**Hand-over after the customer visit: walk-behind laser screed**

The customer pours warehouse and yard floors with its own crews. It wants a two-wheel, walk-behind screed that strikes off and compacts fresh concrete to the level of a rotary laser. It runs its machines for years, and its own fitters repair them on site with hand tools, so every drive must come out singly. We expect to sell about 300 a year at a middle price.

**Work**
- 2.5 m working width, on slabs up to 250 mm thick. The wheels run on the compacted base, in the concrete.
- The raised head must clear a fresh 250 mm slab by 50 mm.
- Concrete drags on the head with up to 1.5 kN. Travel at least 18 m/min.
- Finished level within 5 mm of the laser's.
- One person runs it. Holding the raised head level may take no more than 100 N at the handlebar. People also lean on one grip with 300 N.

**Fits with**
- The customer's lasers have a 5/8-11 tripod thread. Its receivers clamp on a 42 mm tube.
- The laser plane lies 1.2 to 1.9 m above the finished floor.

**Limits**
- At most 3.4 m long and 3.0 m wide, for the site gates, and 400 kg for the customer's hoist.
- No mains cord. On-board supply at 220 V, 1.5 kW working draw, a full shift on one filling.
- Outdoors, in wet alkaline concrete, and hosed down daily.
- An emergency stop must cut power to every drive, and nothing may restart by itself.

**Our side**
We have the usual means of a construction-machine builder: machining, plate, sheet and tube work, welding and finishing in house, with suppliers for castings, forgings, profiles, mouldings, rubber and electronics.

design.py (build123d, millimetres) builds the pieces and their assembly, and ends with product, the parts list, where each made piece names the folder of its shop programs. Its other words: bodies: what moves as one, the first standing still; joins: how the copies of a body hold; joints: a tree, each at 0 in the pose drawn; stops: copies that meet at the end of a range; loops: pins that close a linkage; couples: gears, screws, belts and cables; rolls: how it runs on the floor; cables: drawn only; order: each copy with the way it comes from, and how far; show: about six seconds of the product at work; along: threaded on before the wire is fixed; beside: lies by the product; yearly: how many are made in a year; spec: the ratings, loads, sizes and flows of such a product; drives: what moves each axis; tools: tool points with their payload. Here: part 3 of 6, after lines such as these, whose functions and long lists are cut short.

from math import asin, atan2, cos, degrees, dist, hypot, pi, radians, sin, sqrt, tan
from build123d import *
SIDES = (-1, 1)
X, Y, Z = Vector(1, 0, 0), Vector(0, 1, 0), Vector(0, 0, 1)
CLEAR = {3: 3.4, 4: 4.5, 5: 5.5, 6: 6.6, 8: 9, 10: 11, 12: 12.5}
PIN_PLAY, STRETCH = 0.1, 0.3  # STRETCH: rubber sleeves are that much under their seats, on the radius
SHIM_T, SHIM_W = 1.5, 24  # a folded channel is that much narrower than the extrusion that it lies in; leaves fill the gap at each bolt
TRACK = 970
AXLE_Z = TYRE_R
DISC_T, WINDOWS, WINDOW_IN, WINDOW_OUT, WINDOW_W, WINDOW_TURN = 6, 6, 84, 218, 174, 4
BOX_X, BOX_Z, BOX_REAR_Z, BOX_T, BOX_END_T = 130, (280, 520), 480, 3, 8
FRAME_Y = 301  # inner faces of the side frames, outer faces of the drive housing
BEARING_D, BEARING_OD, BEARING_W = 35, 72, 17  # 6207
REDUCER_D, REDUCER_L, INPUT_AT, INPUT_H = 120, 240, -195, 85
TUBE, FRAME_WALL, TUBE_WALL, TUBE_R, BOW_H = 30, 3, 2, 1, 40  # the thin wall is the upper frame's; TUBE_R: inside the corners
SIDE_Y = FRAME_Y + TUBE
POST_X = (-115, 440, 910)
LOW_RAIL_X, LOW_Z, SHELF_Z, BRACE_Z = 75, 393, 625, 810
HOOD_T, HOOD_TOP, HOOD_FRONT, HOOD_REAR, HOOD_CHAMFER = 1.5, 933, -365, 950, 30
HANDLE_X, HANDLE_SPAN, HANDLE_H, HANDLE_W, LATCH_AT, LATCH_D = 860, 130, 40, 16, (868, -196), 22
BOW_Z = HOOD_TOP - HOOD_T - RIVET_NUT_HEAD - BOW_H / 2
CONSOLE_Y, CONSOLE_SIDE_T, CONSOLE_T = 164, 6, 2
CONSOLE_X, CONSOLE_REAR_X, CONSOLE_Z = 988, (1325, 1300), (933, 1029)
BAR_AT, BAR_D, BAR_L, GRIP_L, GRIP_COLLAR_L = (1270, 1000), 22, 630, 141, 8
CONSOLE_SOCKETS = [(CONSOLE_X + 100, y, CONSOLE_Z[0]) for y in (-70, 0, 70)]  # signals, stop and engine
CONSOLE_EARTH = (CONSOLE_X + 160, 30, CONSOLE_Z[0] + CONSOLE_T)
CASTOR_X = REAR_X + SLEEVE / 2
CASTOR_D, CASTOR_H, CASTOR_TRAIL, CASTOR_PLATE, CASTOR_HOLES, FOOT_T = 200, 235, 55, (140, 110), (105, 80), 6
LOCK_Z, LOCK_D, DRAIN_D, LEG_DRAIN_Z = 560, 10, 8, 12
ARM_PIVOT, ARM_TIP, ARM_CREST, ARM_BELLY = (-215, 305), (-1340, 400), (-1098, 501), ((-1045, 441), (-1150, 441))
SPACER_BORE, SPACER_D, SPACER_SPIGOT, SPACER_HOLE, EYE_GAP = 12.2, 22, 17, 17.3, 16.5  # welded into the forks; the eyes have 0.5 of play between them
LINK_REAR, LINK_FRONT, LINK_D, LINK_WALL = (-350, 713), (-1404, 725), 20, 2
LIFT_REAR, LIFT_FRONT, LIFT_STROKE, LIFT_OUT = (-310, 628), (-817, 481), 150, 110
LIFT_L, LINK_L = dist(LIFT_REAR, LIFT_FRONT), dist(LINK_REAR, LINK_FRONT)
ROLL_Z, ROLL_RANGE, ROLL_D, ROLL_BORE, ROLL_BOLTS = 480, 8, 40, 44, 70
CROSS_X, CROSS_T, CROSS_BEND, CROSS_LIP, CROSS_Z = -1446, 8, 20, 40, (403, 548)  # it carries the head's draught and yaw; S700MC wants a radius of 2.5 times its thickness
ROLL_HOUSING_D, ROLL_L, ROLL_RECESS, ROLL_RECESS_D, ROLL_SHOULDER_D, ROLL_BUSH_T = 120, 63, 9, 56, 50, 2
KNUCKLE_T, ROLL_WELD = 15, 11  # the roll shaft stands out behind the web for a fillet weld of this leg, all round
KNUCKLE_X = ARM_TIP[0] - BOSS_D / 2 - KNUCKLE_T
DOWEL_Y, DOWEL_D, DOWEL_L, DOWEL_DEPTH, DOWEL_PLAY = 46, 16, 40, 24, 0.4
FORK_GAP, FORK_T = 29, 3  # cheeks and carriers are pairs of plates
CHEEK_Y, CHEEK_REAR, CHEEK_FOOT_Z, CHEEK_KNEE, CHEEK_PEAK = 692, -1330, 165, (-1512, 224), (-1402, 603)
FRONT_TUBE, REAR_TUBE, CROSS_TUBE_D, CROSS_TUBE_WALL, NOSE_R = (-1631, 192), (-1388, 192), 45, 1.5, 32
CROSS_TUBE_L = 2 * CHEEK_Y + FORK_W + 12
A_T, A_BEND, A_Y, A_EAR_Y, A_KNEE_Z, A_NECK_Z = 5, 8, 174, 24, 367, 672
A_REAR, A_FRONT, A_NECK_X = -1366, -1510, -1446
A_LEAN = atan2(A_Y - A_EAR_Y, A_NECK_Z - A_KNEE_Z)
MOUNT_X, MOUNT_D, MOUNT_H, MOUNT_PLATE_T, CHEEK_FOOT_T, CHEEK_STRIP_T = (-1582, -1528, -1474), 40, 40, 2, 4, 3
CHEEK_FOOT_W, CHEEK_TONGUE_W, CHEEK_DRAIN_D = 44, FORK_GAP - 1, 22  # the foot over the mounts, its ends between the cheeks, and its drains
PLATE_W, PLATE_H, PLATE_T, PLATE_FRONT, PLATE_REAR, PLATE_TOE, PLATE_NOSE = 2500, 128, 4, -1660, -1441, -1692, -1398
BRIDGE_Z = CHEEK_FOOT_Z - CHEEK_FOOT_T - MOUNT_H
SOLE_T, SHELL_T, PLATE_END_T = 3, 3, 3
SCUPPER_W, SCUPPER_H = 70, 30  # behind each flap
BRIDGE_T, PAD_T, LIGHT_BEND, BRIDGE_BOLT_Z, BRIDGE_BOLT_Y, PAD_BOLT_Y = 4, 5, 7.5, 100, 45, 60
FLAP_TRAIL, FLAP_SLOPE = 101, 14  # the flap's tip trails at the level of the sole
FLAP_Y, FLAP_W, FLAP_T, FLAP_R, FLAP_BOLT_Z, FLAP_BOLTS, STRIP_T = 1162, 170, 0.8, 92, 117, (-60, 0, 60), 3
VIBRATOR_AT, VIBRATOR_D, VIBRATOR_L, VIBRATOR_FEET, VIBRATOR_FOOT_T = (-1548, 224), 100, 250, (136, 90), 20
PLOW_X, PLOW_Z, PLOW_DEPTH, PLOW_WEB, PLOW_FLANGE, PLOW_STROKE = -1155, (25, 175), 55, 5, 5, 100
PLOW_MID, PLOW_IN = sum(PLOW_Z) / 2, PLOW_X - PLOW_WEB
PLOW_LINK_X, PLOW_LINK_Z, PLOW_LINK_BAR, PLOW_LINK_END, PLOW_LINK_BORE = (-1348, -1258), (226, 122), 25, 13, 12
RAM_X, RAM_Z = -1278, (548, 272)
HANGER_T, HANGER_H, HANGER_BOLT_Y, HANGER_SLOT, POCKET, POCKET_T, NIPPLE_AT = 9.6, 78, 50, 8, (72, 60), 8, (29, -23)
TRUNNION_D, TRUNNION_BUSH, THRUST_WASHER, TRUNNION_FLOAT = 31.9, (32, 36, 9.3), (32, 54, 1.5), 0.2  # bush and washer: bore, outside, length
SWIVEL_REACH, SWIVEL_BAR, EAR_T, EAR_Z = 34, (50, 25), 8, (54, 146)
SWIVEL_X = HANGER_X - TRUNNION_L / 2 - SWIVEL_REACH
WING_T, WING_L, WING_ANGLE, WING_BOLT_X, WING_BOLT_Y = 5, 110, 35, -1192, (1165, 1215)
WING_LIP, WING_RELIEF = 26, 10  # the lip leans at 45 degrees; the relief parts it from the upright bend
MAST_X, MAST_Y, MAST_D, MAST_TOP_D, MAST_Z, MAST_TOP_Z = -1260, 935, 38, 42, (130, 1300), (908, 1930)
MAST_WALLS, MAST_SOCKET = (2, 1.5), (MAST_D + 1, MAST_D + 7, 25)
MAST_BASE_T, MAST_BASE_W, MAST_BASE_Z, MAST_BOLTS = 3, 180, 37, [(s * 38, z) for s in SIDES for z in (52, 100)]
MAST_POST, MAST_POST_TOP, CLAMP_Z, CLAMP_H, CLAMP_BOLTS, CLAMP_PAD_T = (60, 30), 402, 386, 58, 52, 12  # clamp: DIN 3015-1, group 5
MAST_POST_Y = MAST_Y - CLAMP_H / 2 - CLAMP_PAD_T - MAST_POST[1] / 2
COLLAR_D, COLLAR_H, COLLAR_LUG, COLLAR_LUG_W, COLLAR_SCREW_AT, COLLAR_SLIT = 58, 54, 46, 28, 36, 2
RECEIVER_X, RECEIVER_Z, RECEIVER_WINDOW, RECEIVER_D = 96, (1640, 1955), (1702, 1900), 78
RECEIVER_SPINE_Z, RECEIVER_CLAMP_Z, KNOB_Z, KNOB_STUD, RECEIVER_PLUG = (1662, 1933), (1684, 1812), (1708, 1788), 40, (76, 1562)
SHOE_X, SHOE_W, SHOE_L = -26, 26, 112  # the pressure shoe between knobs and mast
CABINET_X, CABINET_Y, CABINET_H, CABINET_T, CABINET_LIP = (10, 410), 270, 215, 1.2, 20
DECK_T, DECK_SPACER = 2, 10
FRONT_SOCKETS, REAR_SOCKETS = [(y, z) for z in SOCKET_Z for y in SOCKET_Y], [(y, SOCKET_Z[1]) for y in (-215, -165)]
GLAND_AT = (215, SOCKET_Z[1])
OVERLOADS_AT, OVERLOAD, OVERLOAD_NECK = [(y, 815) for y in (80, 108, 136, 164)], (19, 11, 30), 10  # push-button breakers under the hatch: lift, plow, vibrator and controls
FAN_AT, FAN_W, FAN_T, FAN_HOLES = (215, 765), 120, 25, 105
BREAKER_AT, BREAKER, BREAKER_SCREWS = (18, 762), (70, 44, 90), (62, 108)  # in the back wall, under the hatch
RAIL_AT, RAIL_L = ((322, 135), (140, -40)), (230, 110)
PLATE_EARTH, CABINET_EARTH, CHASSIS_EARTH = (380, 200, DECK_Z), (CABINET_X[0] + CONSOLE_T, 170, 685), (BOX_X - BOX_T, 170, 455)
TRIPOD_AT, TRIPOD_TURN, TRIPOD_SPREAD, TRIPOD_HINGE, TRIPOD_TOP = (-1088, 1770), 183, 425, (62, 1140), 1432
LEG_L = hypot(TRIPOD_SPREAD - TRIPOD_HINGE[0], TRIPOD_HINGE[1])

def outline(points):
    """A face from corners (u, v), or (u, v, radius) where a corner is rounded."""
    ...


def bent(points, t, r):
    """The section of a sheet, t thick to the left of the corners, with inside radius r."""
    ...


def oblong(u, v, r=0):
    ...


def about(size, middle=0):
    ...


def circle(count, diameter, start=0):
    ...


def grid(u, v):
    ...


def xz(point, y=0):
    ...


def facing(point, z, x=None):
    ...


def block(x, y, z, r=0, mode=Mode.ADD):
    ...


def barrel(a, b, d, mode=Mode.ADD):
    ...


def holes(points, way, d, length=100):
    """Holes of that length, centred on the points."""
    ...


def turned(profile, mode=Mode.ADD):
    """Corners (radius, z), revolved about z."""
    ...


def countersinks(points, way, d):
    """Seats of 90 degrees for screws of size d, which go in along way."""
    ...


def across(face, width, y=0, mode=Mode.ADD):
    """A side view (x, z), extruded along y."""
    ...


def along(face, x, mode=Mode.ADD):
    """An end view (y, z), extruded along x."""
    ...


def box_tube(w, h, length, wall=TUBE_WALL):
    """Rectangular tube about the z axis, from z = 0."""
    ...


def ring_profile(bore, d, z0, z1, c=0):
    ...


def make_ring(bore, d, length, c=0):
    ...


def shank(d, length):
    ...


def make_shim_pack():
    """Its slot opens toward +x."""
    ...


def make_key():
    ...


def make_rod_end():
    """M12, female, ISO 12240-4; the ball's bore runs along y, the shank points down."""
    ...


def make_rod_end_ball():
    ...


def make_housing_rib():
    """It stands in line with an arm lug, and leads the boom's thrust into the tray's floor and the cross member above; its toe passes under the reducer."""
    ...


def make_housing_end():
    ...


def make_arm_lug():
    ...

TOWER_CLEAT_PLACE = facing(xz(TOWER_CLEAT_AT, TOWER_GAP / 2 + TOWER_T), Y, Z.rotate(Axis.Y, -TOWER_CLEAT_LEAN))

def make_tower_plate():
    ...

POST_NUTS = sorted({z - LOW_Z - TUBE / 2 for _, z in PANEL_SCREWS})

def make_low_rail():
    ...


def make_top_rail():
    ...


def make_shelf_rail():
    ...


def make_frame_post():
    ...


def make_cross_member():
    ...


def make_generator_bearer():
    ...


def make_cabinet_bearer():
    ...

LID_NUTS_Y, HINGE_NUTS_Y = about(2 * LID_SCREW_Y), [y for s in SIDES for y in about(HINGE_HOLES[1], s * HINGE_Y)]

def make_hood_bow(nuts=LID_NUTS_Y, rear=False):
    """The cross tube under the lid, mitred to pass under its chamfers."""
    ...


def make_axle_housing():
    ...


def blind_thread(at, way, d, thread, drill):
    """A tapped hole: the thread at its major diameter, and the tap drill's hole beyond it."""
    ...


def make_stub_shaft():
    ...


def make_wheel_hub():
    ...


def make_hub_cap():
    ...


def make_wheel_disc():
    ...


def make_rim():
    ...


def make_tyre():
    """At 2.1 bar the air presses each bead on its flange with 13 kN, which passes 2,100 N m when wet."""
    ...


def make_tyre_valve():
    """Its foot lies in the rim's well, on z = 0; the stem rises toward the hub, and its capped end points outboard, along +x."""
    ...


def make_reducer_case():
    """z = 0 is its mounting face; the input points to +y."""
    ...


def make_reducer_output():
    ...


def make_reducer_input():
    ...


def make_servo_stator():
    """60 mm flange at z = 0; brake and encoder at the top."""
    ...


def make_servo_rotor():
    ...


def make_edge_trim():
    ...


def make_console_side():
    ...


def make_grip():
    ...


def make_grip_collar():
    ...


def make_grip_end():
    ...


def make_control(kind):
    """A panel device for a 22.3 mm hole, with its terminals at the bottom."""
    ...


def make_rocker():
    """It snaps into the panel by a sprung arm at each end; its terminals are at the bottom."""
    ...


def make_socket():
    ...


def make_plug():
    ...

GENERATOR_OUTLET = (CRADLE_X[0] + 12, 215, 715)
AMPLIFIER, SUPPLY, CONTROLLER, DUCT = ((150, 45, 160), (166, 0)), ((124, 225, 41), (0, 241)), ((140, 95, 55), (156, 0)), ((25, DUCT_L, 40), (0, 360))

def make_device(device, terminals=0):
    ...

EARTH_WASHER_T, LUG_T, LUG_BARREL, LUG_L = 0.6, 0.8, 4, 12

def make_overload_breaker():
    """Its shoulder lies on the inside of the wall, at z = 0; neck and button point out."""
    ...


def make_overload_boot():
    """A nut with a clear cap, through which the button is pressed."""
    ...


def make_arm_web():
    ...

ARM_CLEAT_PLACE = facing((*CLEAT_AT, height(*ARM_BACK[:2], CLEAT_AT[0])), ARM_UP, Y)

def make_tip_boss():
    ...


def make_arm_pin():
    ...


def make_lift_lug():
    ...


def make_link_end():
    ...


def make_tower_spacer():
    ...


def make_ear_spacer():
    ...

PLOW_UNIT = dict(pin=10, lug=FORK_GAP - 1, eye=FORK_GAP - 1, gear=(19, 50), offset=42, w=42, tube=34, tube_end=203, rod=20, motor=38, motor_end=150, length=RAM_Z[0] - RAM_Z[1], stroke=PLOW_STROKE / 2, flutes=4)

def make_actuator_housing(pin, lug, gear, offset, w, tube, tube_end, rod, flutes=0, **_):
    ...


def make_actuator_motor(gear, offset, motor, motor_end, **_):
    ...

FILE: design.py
def make_actuator_rod(pin, eye, gear, rod, length, stroke, **_):
    with BuildPart() as ram:
        barrel((0, 0, gear[0] + 4 + stroke), (0, 0, length - pin), rod)
        barrel((0, -eye / 2, length), (0, eye / 2, length), 2 * pin + 6)
        holes([(0, 0, length)], Y, pin + 0.2)
    return ram.part


# ---------------------------------------------------------------- roll pivot; z runs rearward from the cross plate

ROLL_X = CROSS_X + CROSS_T
ROLL_OUTSIDE = [(ROLL_HOUSING_D / 2 - 1, 0), (ROLL_HOUSING_D / 2, 1), (ROLL_HOUSING_D / 2, ROLL_L - 1), (ROLL_HOUSING_D / 2 - 1, ROLL_L)]
ROLL_INSIDE = [(ROLL_RECESS_D / 2, 0), (ROLL_RECESS_D / 2, ROLL_RECESS), (ROLL_BORE / 2 + 1, ROLL_RECESS), (ROLL_BORE / 2, ROLL_RECESS + 1), (ROLL_BORE / 2, ROLL_L - 1), (ROLL_BORE / 2 + 1, ROLL_L)]
ROLL_THREAD, DOWEL_HOLE = (10, 21, 26), DOWEL_D - 0.03


def make_roll_housing():
    with BuildPart() as housing:
        turned(ROLL_OUTSIDE + ROLL_INSIDE[::-1])
        for x, y in grid(ROLL_BOLTS, ROLL_BOLTS):
            blind_thread((x, y, 0), Z, *ROLL_THREAD)
        holes([(s * DOWEL_Y, 0, ROLL_L) for s in SIDES], Z, DOWEL_HOLE, 2 * DOWEL_DEPTH + 4)
    return housing.part


def make_stop_dowel():
    with BuildPart() as dowel:
        barrel((0, 0, 0), (0, 0, DOWEL_L), DOWEL_D + 0.012)  # m6
        chamfer(dowel.edges().filter_by(GeomType.CIRCLE), 0.8)
    return dowel.part


ROLL_R, ROLL_SHOULDER, ROLL_END = ROLL_D / 2 - 0.025, ROLL_L + ROLL_BUSH_T + 0.2, KNUCKLE_X + KNUCKLE_T - ROLL_X + ROLL_WELD + 1
ROLL_START, ROLL_CAP_D, ROLL_CAP_T, ROLL_FILLET = ROLL_RECESS - ROLL_BUSH_T - 0.2, 53, 6, 1.2
ROLL_SHAFT = [(ROLL_R - 0.6, ROLL_START), (ROLL_R, ROLL_START + 0.6), (ROLL_R, ROLL_SHOULDER, ROLL_FILLET), (ROLL_SHOULDER_D / 2, ROLL_SHOULDER), (ROLL_SHOULDER_D / 2, ROLL_END - 1), (ROLL_SHOULDER_D / 2 - 1, ROLL_END)]
ROLL_CAP_SCREWS, ROLL_CAP_THREAD = circle(3, 24, 90), (6, 13, 17)


def make_roll_shaft():
    with BuildPart() as shaft:
        turned([(0, ROLL_SHAFT[0][1]), *ROLL_SHAFT, (0, ROLL_END)])
        for x, y in ROLL_CAP_SCREWS:
            blind_thread((x, y, ROLL_START), Z, *ROLL_CAP_THREAD)
    return shaft.part


def make_roll_thrust_cap():
    """It takes the head's draught on the whole flange of the front bush."""
    with BuildPart() as cap:
        barrel((0, 0, 0), (0, 0, ROLL_CAP_T), ROLL_CAP_D)
        chamfer(cap.edges().group_by(Axis.Z)[-1], 0.5)
        holes([(*p, 0) for p in ROLL_CAP_SCREWS], Z, CLEAR[6])
        countersinks([(*p, 0) for p in ROLL_CAP_SCREWS], Z, 6)
    return cap.part


def make_knuckle_web():
    """The roll ends where the housing's dowels meet the ends of its two slots."""
    half, swing = [(56, ARM_TIP[1] - 14, 6), (56, ROLL_Z - 45, 20), (DOWEL_Y + 20, ROLL_Z - 25, 20), (DOWEL_Y + 20, ROLL_Z + 22, 16), (20, ROLL_Z + 42, 30)], ROLL_RANGE - degrees(DOWEL_PLAY / DOWEL_Y)
    with BuildPart() as web:
        along(outline(half + [(-y, z, r) for y, z, r in half[::-1]]), (0, KNUCKLE_T))
        holes([(0, 0, ROLL_Z)], X, ROLL_SHOULDER_D + 0.4)
        with BuildSketch(Plane.YZ):
            for side in (0, 180):
                SlotArc(Edge.make_three_point_arc(*[(DOWEL_Y * cos(a), ROLL_Z + DOWEL_Y * sin(a)) for a in (radians(side + k * swing) for k in (-1, 0, 1))]), DOWEL_D + 2 * DOWEL_PLAY)
        extrude(amount=KNUCKLE_T, mode=Mode.SUBTRACT)
    return web.part


# ---------------------------------------------------------------- head frame


def nose(centre=FRONT_TUBE):
    x, z = centre
    return [(x - NOSE_R, z + NOSE_R, NOSE_R), (x - NOSE_R, z - NOSE_R, NOSE_R)]


def make_cheek():
    (x, z), low = (RAM_X, RAM_Z[0]), PLOW_LINK_Z[1] - 22
    with BuildPart() as cheek:
        across(outline([
            *nose(), (FRONT_TUBE[0] + 8, FRONT_TUBE[1] - NOSE_R), (FRONT_TUBE[0] + 20, CHEEK_FOOT_Z), (REAR_TUBE[0] - 38, CHEEK_FOOT_Z, 10), (REAR_TUBE[0] + 8, low + 42, 20), (REAR_TUBE[0] + 16, low, 18),
            (CHEEK_REAR, low, 18), (CHEEK_REAR, z - 15, 25), (x + 17, z - 15, 10), (x + 17, z + 10, 10), (*CHEEK_PEAK, 42), (*CHEEK_KNEE, 60)]), FORK_T)
        holes([xz(FRONT_TUBE), xz(REAR_TUBE)], Y, CROSS_TUBE_D + 0.3)
        holes([(x, 0, z), *[(PLOW_LINK_X[0], 0, z) for z in PLOW_LINK_Z]], Y, 10 + PIN_PLAY)
    return cheek.part


def make_cheek_strip():
    with BuildPart() as strip:
        block((0, 150), about(FORK_GAP), (-CHEEK_STRIP_T, 0))
    return strip.part


def make_cheek_foot():
    """Its tongues run on under both cross tubes, and are welded to the two cheeks from below over their whole length."""
    seat, tongue, front, rear = CHEEK_FOOT_W / 2, CHEEK_TONGUE_W / 2, MOUNT_X[0] - 10, MOUNT_X[2] + 10
    taper = seat - tongue
    half = [(FRONT_TUBE[0], tongue, 2), (front - taper, tongue, 6), (front, seat, 6), (rear, seat, 6), (rear + taper, tongue, 6), (CHEEK_REAR - 4, tongue, 2)]
    with BuildPart() as foot:
        extrude(outline(half + [(x, -y, r) for x, y, r in half[::-1]]), amount=-CHEEK_FOOT_T)
        holes([(x, 0, 0) for x in MOUNT_X], Z, CLEAR[8])
        holes([((a + b) / 2, 0, 0) for a, b in zip(MOUNT_X, MOUNT_X[1:])], Z, CHEEK_DRAIN_D)
    return foot.part


def make_cross_tube():
    return make_ring(CROSS_TUBE_D - 2 * CROSS_TUBE_WALL, CROSS_TUBE_D, CROSS_TUBE_L)


def make_right_a_plate():
    knee, neck, (x, z) = A_KNEE_Z - 10, A_NECK_Z + 10, LINK_FRONT
    slope = Plane(origin=(0, A_Y, A_KNEE_Z), x_dir=X, z_dir=(0, -cos(A_LEAN), -sin(A_LEAN)))
    run, rear = hypot(A_Y - A_EAR_Y, A_NECK_Z - A_KNEE_Z), REAR_TUBE[0] + NOSE_R
    with BuildPart() as plate:
        along(bent([(A_Y, knee), (A_Y, A_KNEE_Z), (A_EAR_Y, A_NECK_Z), (A_EAR_Y, neck)], A_T, A_BEND), (A_FRONT, A_REAR))
        extrude(slope * outline([(A_FRONT, 10), (A_NECK_X, run - 10), (A_NECK_X, run + 40), (A_FRONT, run + 40)]), amount=20, both=True, mode=Mode.SUBTRACT)
        across(outline([(A_NECK_X, neck), (A_REAR, neck), (A_REAR, z + 37, 37), (A_NECK_X + 4, z + 37, 37)]), A_T, A_EAR_Y - A_T / 2)
        across(outline([*nose(), (rear, REAR_TUBE[1] - NOSE_R, NOSE_R), (rear, REAR_TUBE[1] + 20, 20), (A_REAR, REAR_TUBE[1] + 45, 20), (A_REAR, knee), (A_FRONT, knee), (A_FRONT - 30, FRONT_TUBE[1] + NOSE_R, 45)]), A_T, A_Y - A_T / 2)
        holes([xz(FRONT_TUBE, A_Y), xz(REAR_TUBE, A_Y)], Y, CROSS_TUBE_D + 0.3)
        holes([(x, A_EAR_Y, z)], Y, SPACER_HOLE)
    return plate.part


def make_left_a_plate():
    with BuildPart() as plate:
        add(mirror(make_right_a_plate(), Plane.XZ, mode=Mode.PRIVATE))
    return plate.part


def make_cross_plate():
    """Web and lip are both welded to the A plates; the bend between them stands clear."""

    def inside(z):
        return A_Y - (z - A_KNEE_Z) * tan(A_LEAN) - A_T / cos(A_LEAN)

    low, top = CROSS_Z
    knee, front = low + CROSS_T + CROSS_BEND, CROSS_X - CROSS_LIP
    half = [(inside(knee), low - 1), (inside(knee), knee), (inside(top), top)]
    with BuildPart() as plate:
        across(bent([(front, low), (ROLL_X, low), (ROLL_X, top)], CROSS_T, CROSS_BEND), 2 * A_Y)
        along(outline(half + [(-y, z) for y, z in half[::-1]]), (front, ROLL_X), Mode.INTERSECT)
        block((front, CROSS_X - CROSS_BEND), about(2 * inside(low + CROSS_T)), (low, low + CROSS_T))
        holes([(CROSS_X, y, ROLL_Z + z) for y, z in grid(ROLL_BOLTS, ROLL_BOLTS)], X, CLEAR[10], 20)
    return plate.part


def make_mount_plate():
    with BuildPart() as plate:
        turned([(4, 0), (MOUNT_D / 2, 0), (MOUNT_D / 2, MOUNT_PLATE_T), (7, MOUNT_PLATE_T), (7, 11), (0, 11), (0, 9.5), (4, 9.5)])
    return plate.part


def make_mount_stud():
    with BuildPart() as plate:
        barrel((0, 0, 0), (0, 0, MOUNT_PLATE_T), MOUNT_D)
        barrel((0, 0, 0), (0, 0, 5), 14)
        shank(8, 10)
    return plate.part


def make_mount_rubber(h=MOUNT_H, upper_boss=11):
    t, top = MOUNT_PLATE_T, h - MOUNT_PLATE_T
    with BuildPart() as rubber:
        turned([(7, t), (MOUNT_D / 2, t), (MOUNT_D / 2, top), (7, top), (7, h - upper_boss), (0, h - upper_boss), (0, 11), (7, 11)])
    return rubber.part


# ---------------------------------------------------------------- vibrating plate

PLATE_INSIDE = (PLATE_FRONT + PLATE_T, PLATE_REAR - PLATE_T)
PLATE_SHELL = [(PLATE_FRONT, 40), (PLATE_TOE, 12), (PLATE_TOE, 0), (PLATE_REAR, 0), (PLATE_NOSE, 43), (PLATE_NOSE, 58), (PLATE_REAR, 86)]
# Plate and plow are longer than the brake, so both are aluminium extrusions
PLATE_SECTION = [*PLATE_SHELL, (PLATE_REAR, PLATE_H), (PLATE_INSIDE[1], PLATE_H), (PLATE_INSIDE[1], SOLE_T), (PLATE_INSIDE[0], SOLE_T), (PLATE_INSIDE[0], PLATE_H), (PLATE_FRONT, PLATE_H)]
VOID_X = (PLATE_INSIDE[0] - SHELL_T, PLATE_INSIDE[1] + SHELL_T)
PLATE_VOIDS = [[(PLATE_TOE + SHELL_T, SOLE_T), (VOID_X[0], SOLE_T), (VOID_X[0], 36.7), (PLATE_TOE + SHELL_T, 10.5)], [(VOID_X[1], 3.5), (PLATE_NOSE - SHELL_T, 44.5), (PLATE_NOSE - SHELL_T, 56.2), (VOID_X[1], 82.9)]]
BRIDGE_BOLTS_Y = [s * CHEEK_Y + t * BRIDGE_BOLT_Y for s in SIDES for t in SIDES] + [s * PAD_BOLT_Y for s in SIDES]
FLAP_BOLTS_Y = [s * FLAP_Y + y for s in SIDES for y in FLAP_BOLTS]


def make_vibrating_plate():
    with BuildPart() as plate:
        across(outline(PLATE_SECTION), PLATE_W)
        for void in PLATE_VOIDS:
            across(outline(void), PLATE_W, mode=Mode.SUBTRACT)
        holes([(x, y, BRIDGE_BOLT_Z) for x in (PLATE_FRONT, PLATE_REAR) for y in BRIDGE_BOLTS_Y], X, CLEAR[8], 12)
        holes([(PLATE_FRONT, y, FLAP_BOLT_Z) for y in FLAP_BOLTS_Y], X, CLEAR[6], 12)
    return plate.part


def make_plate_end():
    """The trough is hosed out through a scupper at sole level, by the wall that lies lowest when the head is lifted."""
    a, b, top = PLATE_INSIDE[0], PLATE_INSIDE[0] + SCUPPER_W, SOLE_T + SCUPPER_H
    with BuildPart() as end:
        across(outline([*PLATE_SHELL, (PLATE_FRONT, PLATE_SHELL[-1][1])]), PLATE_END_T)
        across(outline([(a, 0), (b, 0), (b, top, 14), (a, top, 14)]), PLATE_END_T, mode=Mode.SUBTRACT)
    return end.part


def make_bridge_channel(t, bolt_y, top_holes):
    """It seats on the plate's front wall and is shimmed at the rear one."""
    a, b, low = PLATE_INSIDE[0], PLATE_INSIDE[1] - SHIM_T, BRIDGE_BOLT_Z - 16
    with BuildPart() as bridge:
        across(bent([(b, low), (b, BRIDGE_Z), (a, BRIDGE_Z), (a, low)], t, LIGHT_BEND), 2 * bolt_y + 36)
        holes([(x, s * bolt_y, BRIDGE_BOLT_Z) for x in (a, b) for s in SIDES], X, CLEAR[8], 12)
        holes([(x, y, BRIDGE_Z) for x, y in top_holes], Z, CLEAR[8], 12)
    return bridge.part


VIBRATOR_BOLTS = [(VIBRATOR_AT[0] + x, y) for x, y in grid(*VIBRATOR_FEET)]


def make_mount_bridge():
    return make_bridge_channel(BRIDGE_T, BRIDGE_BOLT_Y, [(x, 0) for x in MOUNT_X])


def make_vibrator_pad():
    return make_bridge_channel(PAD_T, PAD_BOLT_Y, VIBRATOR_BOLTS)


def make_end_flap():
    corner, tip = (PLATE_FRONT, FLAP_TRAIL * tan(radians(FLAP_SLOPE))), (PLATE_FRONT - FLAP_TRAIL, 0)
    with BuildPart() as flap:
        across(bent([tip, corner, (PLATE_FRONT, PLATE_H)], FLAP_T, FLAP_R), FLAP_W)
        holes([(PLATE_FRONT, y, FLAP_BOLT_Z) for y in FLAP_BOLTS], X, CLEAR[6], 12)
    return flap.part


def make_flap_strip():
    with BuildPart() as strip:
        along(oblong(about(FLAP_W), about(22), 3), (-STRIP_T, 0))
        holes([(0, y, 0) for y in FLAP_BOLTS], X, CLEAR[6])
    return strip.part


VIBRATOR_BODY, VIBRATOR_BOX = 104, (-12, 52, -70)


def make_vibrator_housing():
    """The rotor's axis is y; the feet lie below it."""
    base, (u, v) = BRIDGE_Z - VIBRATOR_AT[1], VIBRATOR_FEET
    with BuildPart() as housing:
        barrel((0, -VIBRATOR_BODY / 2, 0), (0, VIBRATOR_BODY / 2, 0), VIBRATOR_D - 6)
        for y in (-46, -16, 16, 46):
            barrel((0, y - 5, 0), (0, y + 5, 0), VIBRATOR_D + 2)
        across(outline([(-34, 0), (-46, base + 12), (46, base + 12), (34, 0)]), 84)
        for s in SIDES:
            block(about(u + 30), about(36, s * v / 2), (base, base + VIBRATOR_FOOT_T), 6)
        barrel((-30, 0, VIBRATOR_BOX[2]), (-62, 0, VIBRATOR_BOX[2]), 18)
        holes([(x, y, base) for x, y in grid(u, v)], Z, CLEAR[8], 60)
        holes([(0, 0, 0)], Y, 15.1, VIBRATOR_L)
        holes([(0, 0, 0)], Y, 45, 64.2)
    return housing.part


def make_vibrator_cover():
    r, top = VIBRATOR_D / 2 - 6, (VIBRATOR_L - VIBRATOR_BODY) / 2
    with BuildPart() as cover:
        turned([(r, 0), (r, top, 10), (0, top), (0, top - 1.2), (r - 1.2, top - 1.2, 8.8), (r - 1.2, 0)])
    return cover.part


def make_vibrator_rotor():
    with BuildPart() as rotor:
        barrel((0, -112, 0), (0, 112, 0), 15)
        barrel((0, -32, 0), (0, 32, 0), 44)
        for s in SIDES:  # stacks of eccentric leaves
            across(outline([(-39, 0), (-39, -39, 38), (39, -39, 38), (39, 0), (0, 18, 14)]), 44, s * 82)
    return rotor.part


# ---------------------------------------------------------------- plow

PLOW_LINK_L = PLOW_LINK_X[1] - PLOW_LINK_X[0]
CARRIER_REAR = SWIVEL_X - 19


def make_plow_link():
    with BuildPart() as link:
        block((-PLOW_LINK_END, PLOW_LINK_L + PLOW_LINK_END), about(PLOW_LINK_BAR), about(PLOW_LINK_BAR))
        holes([(0, 0, 0), (PLOW_LINK_L, 0, 0)], Y, PLOW_LINK_BORE)
    return link.part


def make_carrier_plate():
    low, z = EAR_Z[0] - EAR_T / 2 - 6, RAM_Z[1]
    with BuildPart() as plate:
        across(outline([(CARRIER_REAR, low, 3), (CARRIER_REAR, PLOW_LINK_Z[0] + 16, 20), (RAM_X + 12, z + 16, 16), (RAM_X - 16, z + 16, 15), (RAM_X - 16, z - 30, 30), (RAM_X, PLOW_LINK_Z[0] - 30, 30), (RAM_X, PLOW_LINK_Z[1] - 20, 30), (RAM_X + 18, low, 6)]), FORK_T)
        holes([(RAM_X, 0, z), *[(PLOW_LINK_X[1], 0, z) for z in PLOW_LINK_Z]], Y, 10 + PIN_PLAY)
    return plate.part


def make_carrier_ear():
    with BuildPart() as ear:
        extrude(outline([(-41, -FORK_GAP / 2), (14, -FORK_GAP / 2, 13), (14, FORK_GAP / 2, 13), (-41, FORK_GAP / 2)]), amount=EAR_T / 2, both=True)
        holes([(0, 0, 0)], Z, 12 + PIN_PLAY)
    return ear.part


SWIVEL_Z = (EAR_Z[0] + EAR_T / 2 + 0.4, EAR_Z[1] - EAR_T / 2 - 0.4)
TRUNNION_THREAD = (12, 20, 24)


def make_plow_swivel():
    with BuildPart() as swivel:
        block((SWIVEL_REACH - SWIVEL_BAR[0], SWIVEL_REACH), about(SWIVEL_BAR[1]), SWIVEL_Z)
        holes([(0, 0, PLOW_MID)], Z, 12 + PIN_PLAY, 200)
        blind_thread((SWIVEL_REACH, 0, PLOW_MID), -X, *TRUNNION_THREAD)
    return swivel.part

def hanger_outline():
    return oblong(about(2 * HANGER_BOLT_Y + 30), about(HANGER_H), 24)


def make_hanger_spacer():
    """Its window, shut by the blade and the hanger, is the trunnion's grease pocket."""
    with BuildPart() as spacer:
        along(hanger_outline(), (-POCKET_T, 0))
        along(oblong(about(POCKET[0]), about(POCKET[1]), 6), (-POCKET_T, 0), Mode.SUBTRACT)
        holes([(0, s * HANGER_BOLT_Y, 0) for s in SIDES], X, CLEAR[10])
    return spacer.part


def make_hanger(slot, t=HANGER_T):
    bore = TRUNNION_BUSH[1] + 0.3
    with BuildPart() as hanger:
        along(hanger_outline(), about(t))
        holes([(0, s * HANGER_BOLT_Y, 0) for s in SIDES], X, 10)
        holes([(0, *NIPPLE_AT)], X, 6)
        if slot:
            with BuildSketch(Plane.YZ):
                SlotCenterToCenter(slot, bore)
            extrude(amount=t, both=True, mode=Mode.SUBTRACT)
        else:
            holes([(0, 0, 0)], X, bore)
    return hanger.part


def make_fixed_hanger():
    return make_hanger(0)


def make_slotted_hanger():
    return make_hanger(HANGER_SLOT)


PLOW_TIP = PLOW_X - PLOW_DEPTH
PLOW_SECTION = [(PLOW_TIP, PLOW_Z[0]), (PLOW_X, PLOW_Z[0]), (PLOW_X, PLOW_Z[1]), (PLOW_TIP, PLOW_Z[1]), (PLOW_TIP, PLOW_Z[1] - PLOW_FLANGE),
                (PLOW_IN, PLOW_Z[1] - PLOW_FLANGE), (PLOW_IN, PLOW_Z[0] + PLOW_FLANGE), (PLOW_TIP, PLOW_Z[0] + PLOW_FLANGE)]
HANGER_BOLTS = [(s * CHEEK_Y + t * HANGER_BOLT_Y, PLOW_MID) for s in SIDES for t in SIDES]
MAST_BASE_BOLTS = [(s * MAST_POST_Y + y, z) for s in SIDES for y, z in MAST_BOLTS]
WING_BOLTS = [(WING_BOLT_X, s * y) for s in SIDES for y in WING_BOLT_Y]


def make_plow():
    with BuildPart() as plow:
        across(outline(PLOW_SECTION), PLATE_W)
        holes([(PLOW_X, y, z) for y, z in HANGER_BOLTS], X, CLEAR[10], 20)
        holes([(PLOW_X, y, z) for y, z in MAST_BASE_BOLTS], X, CLEAR[8], 20)
        holes([(*p, z) for p in WING_BOLTS for z in PLOW_Z], Z, CLEAR[6], 12)
        countersinks([(*p, PLOW_Z[0]) for p in WING_BOLTS], Z, 6)  # nothing stands under the cutting edge
    return plow.part


WING_Z = (PLOW_Z[0] + PLOW_FLANGE, PLOW_Z[1] - PLOW_FLANGE - SHIM_T)


def make_right_plow_wing():
    """A channel that stands on the plow's lower flange and is shimmed under the upper one, and a lipped blade that leans toward the concrete."""
    start, end, (low, top), crease = WING_BOLT_Y[0] - 25, PLATE_W / 2, WING_Z, PLOW_Z[1] - WING_LIP
    way, root = Y.rotate(Axis.Z, -WING_ANGLE), Vector(PLOW_IN, end + 12)
    tip, shoulder_z = root + way * WING_L, crease - WING_RELIEF
    with BuildPart() as wing:
        across(bent([(PLOW_TIP, low), (PLOW_IN, low), (PLOW_IN, top), (PLOW_TIP, top)], WING_T, LIGHT_BEND), end - 10 - start, (start + end - 10) / 2)
        block((PLOW_IN - WING_T, PLOW_IN), (end - 10, end + 1), (low + WING_T + LIGHT_BEND, shoulder_z))
        extrude(Plane.XY.offset(PLOW_Z[0]) * bent([(PLOW_IN, end + 1), (root.X, root.Y), (tip.X, tip.Y)], WING_T, LIGHT_BEND), amount=shoulder_z - PLOW_Z[0])
        lip = Plane(origin=tip, x_dir=way.cross(Z), z_dir=-way) * bent([(0, shoulder_z), (0, crease), (WING_LIP, PLOW_Z[1])], WING_T, LIGHT_BEND)
        extrude(lip, amount=WING_L - WING_RELIEF)
        holes([(WING_BOLT_X, y, PLOW_MID) for y in WING_BOLT_Y], Z, CLEAR[6], 200)
    return wing.part


def make_left_plow_wing():
    with BuildPart() as wing:
        add(mirror(make_right_plow_wing(), Plane.XZ, mode=Mode.PRIVATE))
    return wing.part


# ---------------------------------------------------------------- masts and receivers


MAST_BASE_BEND, MAST_BASE_NOSE = 5, MAST_X - 42


def make_mast_base():
    top = MAST_Z[0]
    with BuildPart() as base:
        across(bent([(PLOW_IN, MAST_BASE_Z), (PLOW_IN, top), (MAST_BASE_NOSE, top)], MAST_BASE_T, MAST_BASE_BEND), MAST_BASE_W)
        holes([(PLOW_IN, y, z) for y, z in MAST_BOLTS], X, CLEAR[8], 12)
        holes([(MAST_X, s * (MAST_Y - MAST_POST_Y), top) for s in (-1, 0, 1)], Z, DRAIN_D, 12)
    return base.part


def make_mast_rib():
    """A pair stands under the walls of the mast post."""
    x, z, clip = PLOW_IN - MAST_BASE_T, MAST_Z[0] - MAST_BASE_T, MAST_BASE_BEND + 2
    with BuildPart() as rib:
        across(outline([(x, MAST_BASE_Z + 3), (x, z - clip), (x - clip, z), (MAST_BASE_NOSE + 5, z), (MAST_BASE_NOSE + 5, z - 12), (x - 12, MAST_BASE_Z + 3)]), MAST_BASE_T)
    return rib.part


def make_mast_post():
    with BuildPart() as post:
        box_tube(*MAST_POST, MAST_POST_TOP - MAST_Z[0])
    return post.part


def make_mast_gusset():
    with BuildPart() as gusset:
        along(outline([(0, 0), (58, 0), (58, 12), (8, 160), (0, 160)]), about(MAST_BASE_T))
    return gusset.part


def make_mast_socket():
    return make_ring(*MAST_SOCKET)


def make_clamp_pad():
    with BuildPart() as pad:
        across(oblong(about(72), about(30), 3), CLAMP_PAD_T)
        holes([(x, 0, 0) for x in about(CLAMP_BOLTS)], Y, 6)
    return pad.part


def make_clamp_half():
    """Half of a DIN 3015 tube clamp."""
    with BuildPart() as half:
        block(about(71), (0.5, CLAMP_H / 2), about(30), 3)
        holes([(0, 0, 0)], Z, MAST_D)
        holes([(x, 0, 0) for x in about(CLAMP_BOLTS)], Y, 7)
    return half.part


def make_clamp_cover():
    with BuildPart() as cover:
        across(oblong(about(71), about(30), 3), 3, 1.5)
        holes([(x, 0, 0) for x in about(CLAMP_BOLTS)], Y, 7)
    return cover.part


def make_lower_mast():
    return make_ring(MAST_D - 2 * MAST_WALLS[0], MAST_D, MAST_Z[1] - MAST_Z[0])


def make_upper_mast():
    return make_ring(MAST_TOP_D - 2 * MAST_WALLS[1], MAST_TOP_D, MAST_TOP_Z[1] - MAST_TOP_Z[0])


COLLAR_SCREW_Z = about(COLLAR_H / 2)
COLLAR_FILLET, COLLAR_LUG_R, COLLAR_PLAY = 8, 3, 0.1


def make_mast_collar():
    """Slit through its lug: the upper screw grips the upper tube, the lower one the lower tube. z = 0 is the step between the bores."""
    half = COLLAR_LUG_W / 2
    with BuildPart() as collar:
        with BuildSketch() as plan:
            Circle(COLLAR_D / 2)
            add(oblong((0, COLLAR_LUG), about(COLLAR_LUG_W), COLLAR_LUG_R))
            fillet(plan.vertices().filter_by(lambda v: abs(abs(v.Y) - half) < 0.01 and v.X < COLLAR_D / 2), COLLAR_FILLET)
        extrude(amount=COLLAR_H / 2, both=True)
        holes([(0, 0, 0)], Z, MAST_D + COLLAR_PLAY)
        barrel((0, 0, 0), (0, 0, COLLAR_H), MAST_TOP_D + COLLAR_PLAY, Mode.SUBTRACT)
        block((0, COLLAR_LUG), about(COLLAR_SLIT), about(COLLAR_H), mode=Mode.SUBTRACT)
        for z in COLLAR_SCREW_Z:
            barrel((COLLAR_SCREW_AT, 0, z), (COLLAR_SCREW_AT, -COLLAR_D, z), CLEAR[6], Mode.SUBTRACT)
            barrel((COLLAR_SCREW_AT, 0, z), (COLLAR_SCREW_AT, COLLAR_D, z), 6, Mode.SUBTRACT)
    return collar.part


def make_receiver_frame():
    """End caps, spine and mast clamp of a receiver; the mast's axis is z."""
    (low, top), (sill, head), r = RECEIVER_Z, RECEIVER_WINDOW, RECEIVER_D / 2
    with BuildPart() as frame:
        for a, b in ((sill, low), (head, top)):
            barrel((RECEIVER_X, 0, a), (RECEIVER_X, 0, b), RECEIVER_D - 4)
            barrel((RECEIVER_X, 0, a), (RECEIVER_X, 0, a + (b - a) / 3), RECEIVER_D + 10)
            block((50, RECEIVER_X), about(54), sorted((a, a + 0.85 * (b - a))), 6)
        block((32, RECEIVER_X - r - 1), about(58), RECEIVER_SPINE_Z, 5)
        block((-40, 34), about(64), RECEIVER_CLAMP_Z, 6)
        holes([(0, 0, sum(RECEIVER_CLAMP_Z) / 2)], Z, MAST_TOP_D + 0.2, 200)
        block((SHOE_X - 1.5, 0), about(SHOE_W + 0.4), about(SHOE_L + 0.4, sum(KNOB_Z) / 2), mode=Mode.SUBTRACT)
        holes([(-30, 0, z) for z in KNOB_Z], X, 8, 24)
        for s in SIDES:  # screw heads on spine and clamp
            for z in (RECEIVER_SPINE_Z[0] + 10, RECEIVER_SPINE_Z[1] - 10):
                barrel((32, s * 18, z), (29, s * 18, z), 9)
            for z in KNOB_Z:
                barrel((20, s * 32, z), (20, s * 35, z), 9)
    return frame.part


def make_receiver_shoe():
    """It spreads the knobs' push over the mast's thin wall."""
    with BuildPart() as shoe:
        block((SHOE_X, -10), about(SHOE_W), about(SHOE_L, sum(KNOB_Z) / 2))
        holes([(0, 0, sum(KNOB_Z) / 2)], Z, MAST_TOP_D, 200)
    return shoe.part


def make_receiver_window():
    with BuildPart() as window:
        barrel((RECEIVER_X, 0, RECEIVER_WINDOW[0]), (RECEIVER_X, 0, RECEIVER_WINDOW[1]), RECEIVER_D)
        for x, y in circle(4, RECEIVER_D, 45):
            holes([(RECEIVER_X + x, y, sum(RECEIVER_WINDOW) / 2)], Z, 8, 170)
    return window.part


def make_receiver_plug():
    with BuildPart() as plug:
        turned([(0, 0), (6, 0), (9, 6), (11, 8), (11, 20), (8, 22), (9, 44), (12, 46), (12, 68), (9, 70), (9, RECEIVER_Z[0] - RECEIVER_PLUG[1]), (0, RECEIVER_Z[0] - RECEIVER_PLUG[1])])
    return plug.part


def make_star_knob():
    """DIN 6336, 40 mm, M8."""
    with BuildPart() as knob:
        turned([(0, 0), (7, 0), (7, 10), (20, 15), (20, 26, 4), (0, 26)])
        holes([(x, y, 20) for x, y in circle(7, 46)], Z, 14, 22)
        shank(8, KNOB_STUD)
    return knob.part


# ---------------------------------------------------------------- rotary laser and tripod

TRIPOD_FOOT_L, TRIPOD_CLAMP_AT, TRIPOD_COLUMN_Z, TRIPOD_BELT_AT = 165, 715, 620, 880
TRIPOD_KNOB_TURN, TRIPOD_KNOB_AT, TRIPOD_KNOB_Z, STRAP_W, STRAP_T = -30, 40, TRIPOD_HINGE[1] + 80, 25, 2
LEG_LEAN = degrees(atan2(TRIPOD_SPREAD - TRIPOD_HINGE[0], TRIPOD_HINGE[1]))
TRIPOD_LEGS = [Rot(0, 0, TRIPOD_TURN + 120 * k) * Pos(TRIPOD_HINGE[0], 0, TRIPOD_HINGE[1]) * Rot(0, -LEG_LEAN, 0) * Rot(180, 0, 0) for k in range(3)]


def make_tripod_head():
    r, z = TRIPOD_HINGE
    with BuildPart() as head:
        turned([(20, z + 5), (36, z + 5), (36, z + 25), (r + 22, z + 25), (r + 22, z + 45, 8), (38, z + 58), (34, z + 115), (20, z + 115)])
        with Locations(*[leg * Pos(0, 0, -19) for leg in TRIPOD_LEGS]):
            Box(30, 66, 38)
        for u, v in circle(3, 2, TRIPOD_KNOB_TURN)[::2]:  # bosses for the lock knob and the crank
            barrel((30 * u, 30 * v, TRIPOD_KNOB_Z), (TRIPOD_KNOB_AT * u, TRIPOD_KNOB_AT * v, TRIPOD_KNOB_Z), 22)
    return head.part


def make_tripod_knob():
    """It locks the column, and points along +z."""
    with BuildPart() as knob:
        turned([(0, 0), (7, 0), (7, 8), (17, 10, 3), (17, 22, 4), (0, 22)])
    return knob.part


def make_tripod_strap():
    """In a leg's frame: the shoulder strap runs down its outside, to the belt that ties the folded legs."""
    with BuildPart() as strap:
        across(bent([(12, 30), (12, 60), (30, 250), (30, TRIPOD_CLAMP_AT), (12, TRIPOD_BELT_AT - 30), (12, TRIPOD_BELT_AT)][::-1], STRAP_T, 40), STRAP_W, 10)
        block(about(24 + 2 * STRAP_T), about(44 + 2 * STRAP_T), about(STRAP_W / 2, TRIPOD_BELT_AT), 4 + STRAP_T)
        block(about(16), (22, 44), about(STRAP_W, TRIPOD_BELT_AT), 3)  # buckle
        block(about(24), about(44), about(2 * STRAP_W, TRIPOD_BELT_AT), 4, Mode.SUBTRACT)
    return strap.part


def make_tripod_column():
    with BuildPart() as column:
        turned([(17, TRIPOD_COLUMN_Z), (20, TRIPOD_COLUMN_Z), (20, TRIPOD_TOP - 80), (17, TRIPOD_TOP - 80)])
        turned(ring_profile(38, 50, TRIPOD_TOP - 162, TRIPOD_TOP - 130, 1))  # lock ring
    return column.part


def make_tripod_table():
    z = TRIPOD_TOP
    with BuildPart() as table:
        turned([(0, z - 80), (26, z - 80), (26, z - 66), (42, z - 62), (42, z - 24), (62, z - 22), (62, z), (7.94, z), (7.94, z + 10), (0, z + 10)])
        barrel((-42, 12, z - 70), (-42, 12, z - 20), 36)  # the bubble level's boss
    return table.part


def make_tripod_leg():
    """The hinge is the origin and the leg points along +z: two rails, and the lower tube that slides between them."""
    with BuildPart() as leg:
        for s in SIDES:
            block(about(24), about(18, s * 24), (0, TRIPOD_CLAMP_AT), 4)
        block(about(22), about(34), (290, TRIPOD_CLAMP_AT), 3)
        block(about(24), about(44), (TRIPOD_CLAMP_AT, LEG_L - TRIPOD_FOOT_L), 4)
        for z in about(36, LEG_L - TRIPOD_FOOT_L - 32):  # the foot's rivets
            barrel((-13.5, 0, z), (13.5, 0, z), 9)
    return leg.part


def make_tripod_clamp():
    with BuildPart() as clamp:
        block(about(36), about(78), (TRIPOD_CLAMP_AT - 38, TRIPOD_CLAMP_AT), 6)
        block(about(12), (-66, -39), (TRIPOD_CLAMP_AT - 24, TRIPOD_CLAMP_AT - 12), 4)
        block(about(24), about(66), (TRIPOD_CLAMP_AT - 38, TRIPOD_CLAMP_AT), mode=Mode.SUBTRACT)
    return clamp.part


def make_tripod_foot():
    top = LEG_L - TRIPOD_FOOT_L
    with BuildPart() as foot:
        turned([(0, top), (27, top), (24, top + 70), (12, LEG_L - 30), (5, LEG_L - 24), (1, LEG_L - 0.3), (0, LEG_L - 0.3)])
        block((0, 55), about(36), (top, top + 8), 6)
    return foot.part


LASER_H = 162


def make_laser_body():
    with BuildPart() as body:
        sections = [Plane.XY.offset(z) * oblong(about(w), about(w), 26) for z, w in ((0, 128), (70, 136), (LASER_H - 22, 126), (LASER_H, 100))]
        loft(sections, ruled=True)
        holes([(0, 0, 0)], Z, 15.88, 26)  # 5/8-11
        barrel((0, -60, 36), (0, -71, 36), 32)  # battery door: its knob, three ribs and its seam
        block(about(5), (-75, -70), about(26, 36))
        for x in (-16, 0, 16):
            block(about(5, x), (-70, -60), (72, 128), 2)
        block(about(84), (-70, -65.5), about(2, 60), mode=Mode.SUBTRACT)
    return body.part


def make_laser_guard():
    """Rubber bumpers, carrying handle, and the cage over the rotor."""
    with BuildPart() as guard:
        across(bent([(60, 8), (118, 14), (118, 122), (58, 146)], 14, 12), 26)
        for x, y in grid(112, 112):
            block(about(24, x), about(24, y), (0, LASER_H - 12), 10)
        block(about(124), about(124), (LASER_H - 16, LASER_H - 10), 10)
        block((-35, 62), about(70), (LASER_H - 12, LASER_H + 3), 4)
        block((50, 66), about(112), (0, 14))
        for x, y in grid(62, 62):
            block(about(7, x), about(7, y), (LASER_H - 10, LASER_H + 30))
        block(about(76), about(76), (LASER_H + 30, LASER_H + 38), 10)
        barrel((0, 0, LASER_H - 10), (0, 0, LASER_H + 30), 24)
        add(make_laser_body(), mode=Mode.SUBTRACT)
    return guard.part


# ---------------------------------------------------------------- places


def axle(s, z=0):
    """The drive of side s: z outward, y up."""
    return facing((0, s * (FRAME_Y + z), AXLE_Z), Y * s, X * -s)


def crosswise(x, z, half=FRAME_Y):
    return facing((x, -half, z), Y, -X)


def outward(point, s, y, middle=0):
    """On a pin along y, at y from the middle, pointing away from it."""
    return facing(xz(point, middle + s * y), Y * s)


def turn_to(s):
    return Rot(0, 0, 90 - 90 * s)


def aimed(a, b, x):
    way = (xz(b) - xz(a)).normalized()
    return facing(xz(a), way, Y.cross(way) * x)


RAIL_Y = FRAME_Y + TUBE / 2
WHEELS = [axle(s, TRACK / 2 - FRAME_Y) * turn_to(-s) * Rot(0, 0, -WINDOW_TURN) for s in SIDES]
SERVO_AT = [Vector(0, s * (FRAME_Y - BOX_END_T + INPUT_AT), AXLE_Z + INPUT_H) for s in SIDES]
LINK_PLACE, LIFT_PLACE = aimed(LINK_REAR, LINK_FRONT, 1), aimed(LIFT_REAR, LIFT_FRONT, -1)
LINK_ENDS = [LINK_PLACE, LINK_PLACE * Pos(0, 0, LINK_L) * Rot(0, 180, 0)]
ROLL_PLACE = facing((ROLL_X, 0, ROLL_Z), X, Y)
RAM_PLACES = [facing((RAM_X, s * CHEEK_Y, RAM_Z[0]), -Z, X) for s in SIDES]
FORK_Y = (FORK_GAP + FORK_T) / 2
CHEEK_EDGE = (xz(CHEEK_PEAK) - xz(CHEEK_KNEE)).normalized()
PLOW_PINS = [(x, z) for x in PLOW_LINK_X for z in PLOW_LINK_Z] + [(RAM_X, z) for z in RAM_Z]
MOUNTS = [(x, s * CHEEK_Y) for s in SIDES for x in MOUNT_X]
MASTS = [Pos(MAST_X, s * MAST_Y) for s in SIDES]
COLLARS = [mast * Pos(0, 0, MAST_TOP_Z[0]) * turn_to(s) for s, mast in zip(SIDES, MASTS)]
KNOB_X = MAST_X + SHOE_X - KNOB_STUD
TRUNNIONS = [facing((SWIVEL_X + SWIVEL_REACH, s * CHEEK_Y, PLOW_MID), X) for s in SIDES]
# Each bridge bolt: the outer face of the plate's wall, and the thickness that it clamps
BRIDGE_BOLTS = [(facing((x, y, BRIDGE_BOLT_Z), X * s), PLATE_T + (PAD_T if abs(y) == PAD_BOLT_Y else BRIDGE_T) + (SHIM_T if s > 0 else 0))
                for s, x in zip(SIDES, (PLATE_FRONT, PLATE_REAR)) for y in BRIDGE_BOLTS_Y]
CASTOR_PLACE = Pos(CASTOR_X, 0, CASTOR_H)
PANEL_TOP = CONSOLE_Z[1] + CONSOLE_T
GRIPS = [outward(BAR_AT, s, BAR_L / 2 - GRIP_L) for s in SIDES]
SOCKETS = ([facing((CABINET_X[0], y, z), -X) for y, z in FRONT_SOCKETS] + [facing((CABINET_X[1], y, z), X) for y, z in REAR_SOCKETS] + [facing(p, -Z) for p in CONSOLE_SOCKETS])
GLAND_PLACE, OVERLOADS = facing((CABINET_X[1], *GLAND_AT), X), [facing((CABINET_X[1] - CONSOLE_T, *p), X, Y) for p in OVERLOADS_AT]
RAIL_DEVICES_AT = [(RAIL_AT[0][0], y) for y in (55, 100, 210)] + [RAIL_AT[1], (RAIL_AT[0][0], 146)]  # the last is the second contactor's
# Earth studs: the face that carries the lug, with the lug along x, and the thickness behind it
EARTH_STUDS = [(facing(PLATE_EARTH, Z, -Y), DECK_T), (facing(CABINET_EARTH, X, Y), CONSOLE_T + LUG_T), (facing(CHASSIS_EARTH, -X, Z), BOX_T), (facing(CONSOLE_EARTH, Z, -X), CONSOLE_T)]
EARTH_LUGS = [place * Pos(0, 0, EARTH_WASHER_T) for place, _ in EARTH_STUDS] + [facing(Vector(CABINET_EARTH) - X * CONSOLE_T, -X, -Z)]
MAINS_PLUG_PLACE = facing(Vector(GENERATOR_OUTLET) - Y * 60, -X, -Y)
HOOD_NUTS = [facing(xz((x, z + LOW_Z + TUBE / 2), s * SIDE_Y), Y * s) for s in SIDES for x in POST_X for z in POST_NUTS] + [Pos(POST_X[2], y, BOW_Z + BOW_H / 2) for y in LID_NUTS_Y]
BOW_NUTS = [(x, y) for x in POST_X[:2] for y in LID_NUTS_Y] + [(POST_X[1], y) for y in HINGE_NUTS_Y]
LATCH_PLACE, BREAKER_PLACE = Pos(*LATCH_AT, HOOD_TOP), Pos(CABINET_X[1], *BREAKER_AT)
FILTERS = [facing(xz(FAN_AT, s * CABINET_Y), Y * s, X * -s) for s in SIDES]
CLEAT_PLACES = [ARM_CLEAT_PLACE, TOWER_CLEAT_PLACE]
HEAD_CABLE_D, TIE_Y, TIE_LEAN, POST_LOOP = 7, (390, 490), 145, (34, 25, 632)  # the loop: width, offset and height
TIE_WAY, TIE_APART = X.rotate(Axis.Y, -TIE_LEAN), (CROSS_TUBE_D + HEAD_CABLE_D) / 2 + 0.2
TRIPOD_PLACE = Pos(*TRIPOD_AT)
LASER_PLACE = TRIPOD_PLACE * Pos(0, 0, TRIPOD_TOP) * Rot(0, 0, -53)

if __name__ == "__main__":
    housing_end, arm_lug, tower_plate, low_rail, top_rail, shelf_rail = make_housing_end(), make_arm_lug(), make_tower_plate(), make_low_rail(), make_top_rail(), make_shelf_rail()
    frame_post, cross_member, generator_bearer, cabinet_bearer, hood_bow = make_frame_post(), make_cross_member(), make_generator_bearer(), make_cabinet_bearer(), make_hood_bow()
    axle_housing, stub_shaft, key, hub, hub_cap, disc, rim, tyre = make_axle_housing(), make_stub_shaft(), make_key(), make_wheel_hub(), make_hub_cap(), make_wheel_disc(), make_rim(), make_tyre()
    inner_ring, outer_ring = make_ring(BEARING_D, 47.9, BEARING_W, 0.5), make_ring(48, BEARING_OD, BEARING_W, 0.5)
    reducer, reducer_output, reducer_input, stator, rotor = make_reducer_case(), make_reducer_output(), make_reducer_input(), make_servo_stator(), make_servo_rotor()
    edge_trim, console_side, grip, grip_end, socket, plug = make_edge_trim(), make_console_side(), make_grip(), make_grip_end(), make_socket(), make_plug()
    button, rocker, signal, amplifier, overload, boot = make_control("button"), make_rocker(), make_control("signal"), make_device(AMPLIFIER, 3), make_overload_breaker(), make_overload_boot()
    housing_rib, valve, grip_collar, shim = make_housing_rib(), make_tyre_valve(), make_grip_collar(), make_shim_pack()
    arm_web, tip_boss, arm_pin, lift_lug, link_end, rod_end, rod_end_ball = make_arm_web(), make_tip_boss(), make_arm_pin(), make_lift_lug(), make_link_end(), make_rod_end(), make_rod_end_ball()
    cheek, cheek_strip, cheek_foot, cross_tube, dowel, tower_spacer, ear_spacer = make_cheek(), make_cheek_strip(), make_cheek_foot(), make_cross_tube(), make_stop_dowel(), make_tower_spacer(), make_ear_spacer()
    mount_plate, mount_rubber, plate_end, bridge, flap, flap_strip, vibrator_cover = make_mount_plate(), make_mount_rubber(), make_plate_end(), make_mount_bridge(), make_end_flap(), make_flap_strip(), make_vibrator_cover()
    plow_link, carrier_plate, carrier_ear, swivel = make_plow_link(), make_carrier_plate(), make_carrier_ear(), make_plow_swivel()
    ram_housing, ram_motor, ram_rod = make_actuator_housing(**PLOW_UNIT), make_actuator_motor(**PLOW_UNIT), make_actuator_rod(**PLOW_UNIT)
    mast_base, mast_post, gusset, mast_socket, clamp_pad, clamp_half, clamp_cover = make_mast_base(), make_mast_post(), make_mast_gusset(), make_mast_socket(), make_clamp_pad(), make_clamp_half(), make_clamp_cover()
    lower_mast, upper_mast, collar, receiver, window, receiver_plug, knob = make_lower_mast(), make_upper_mast(), make_mast_collar(), make_receiver_frame(), make_receiver_window(), make_receiver_plug(), make_star_knob()
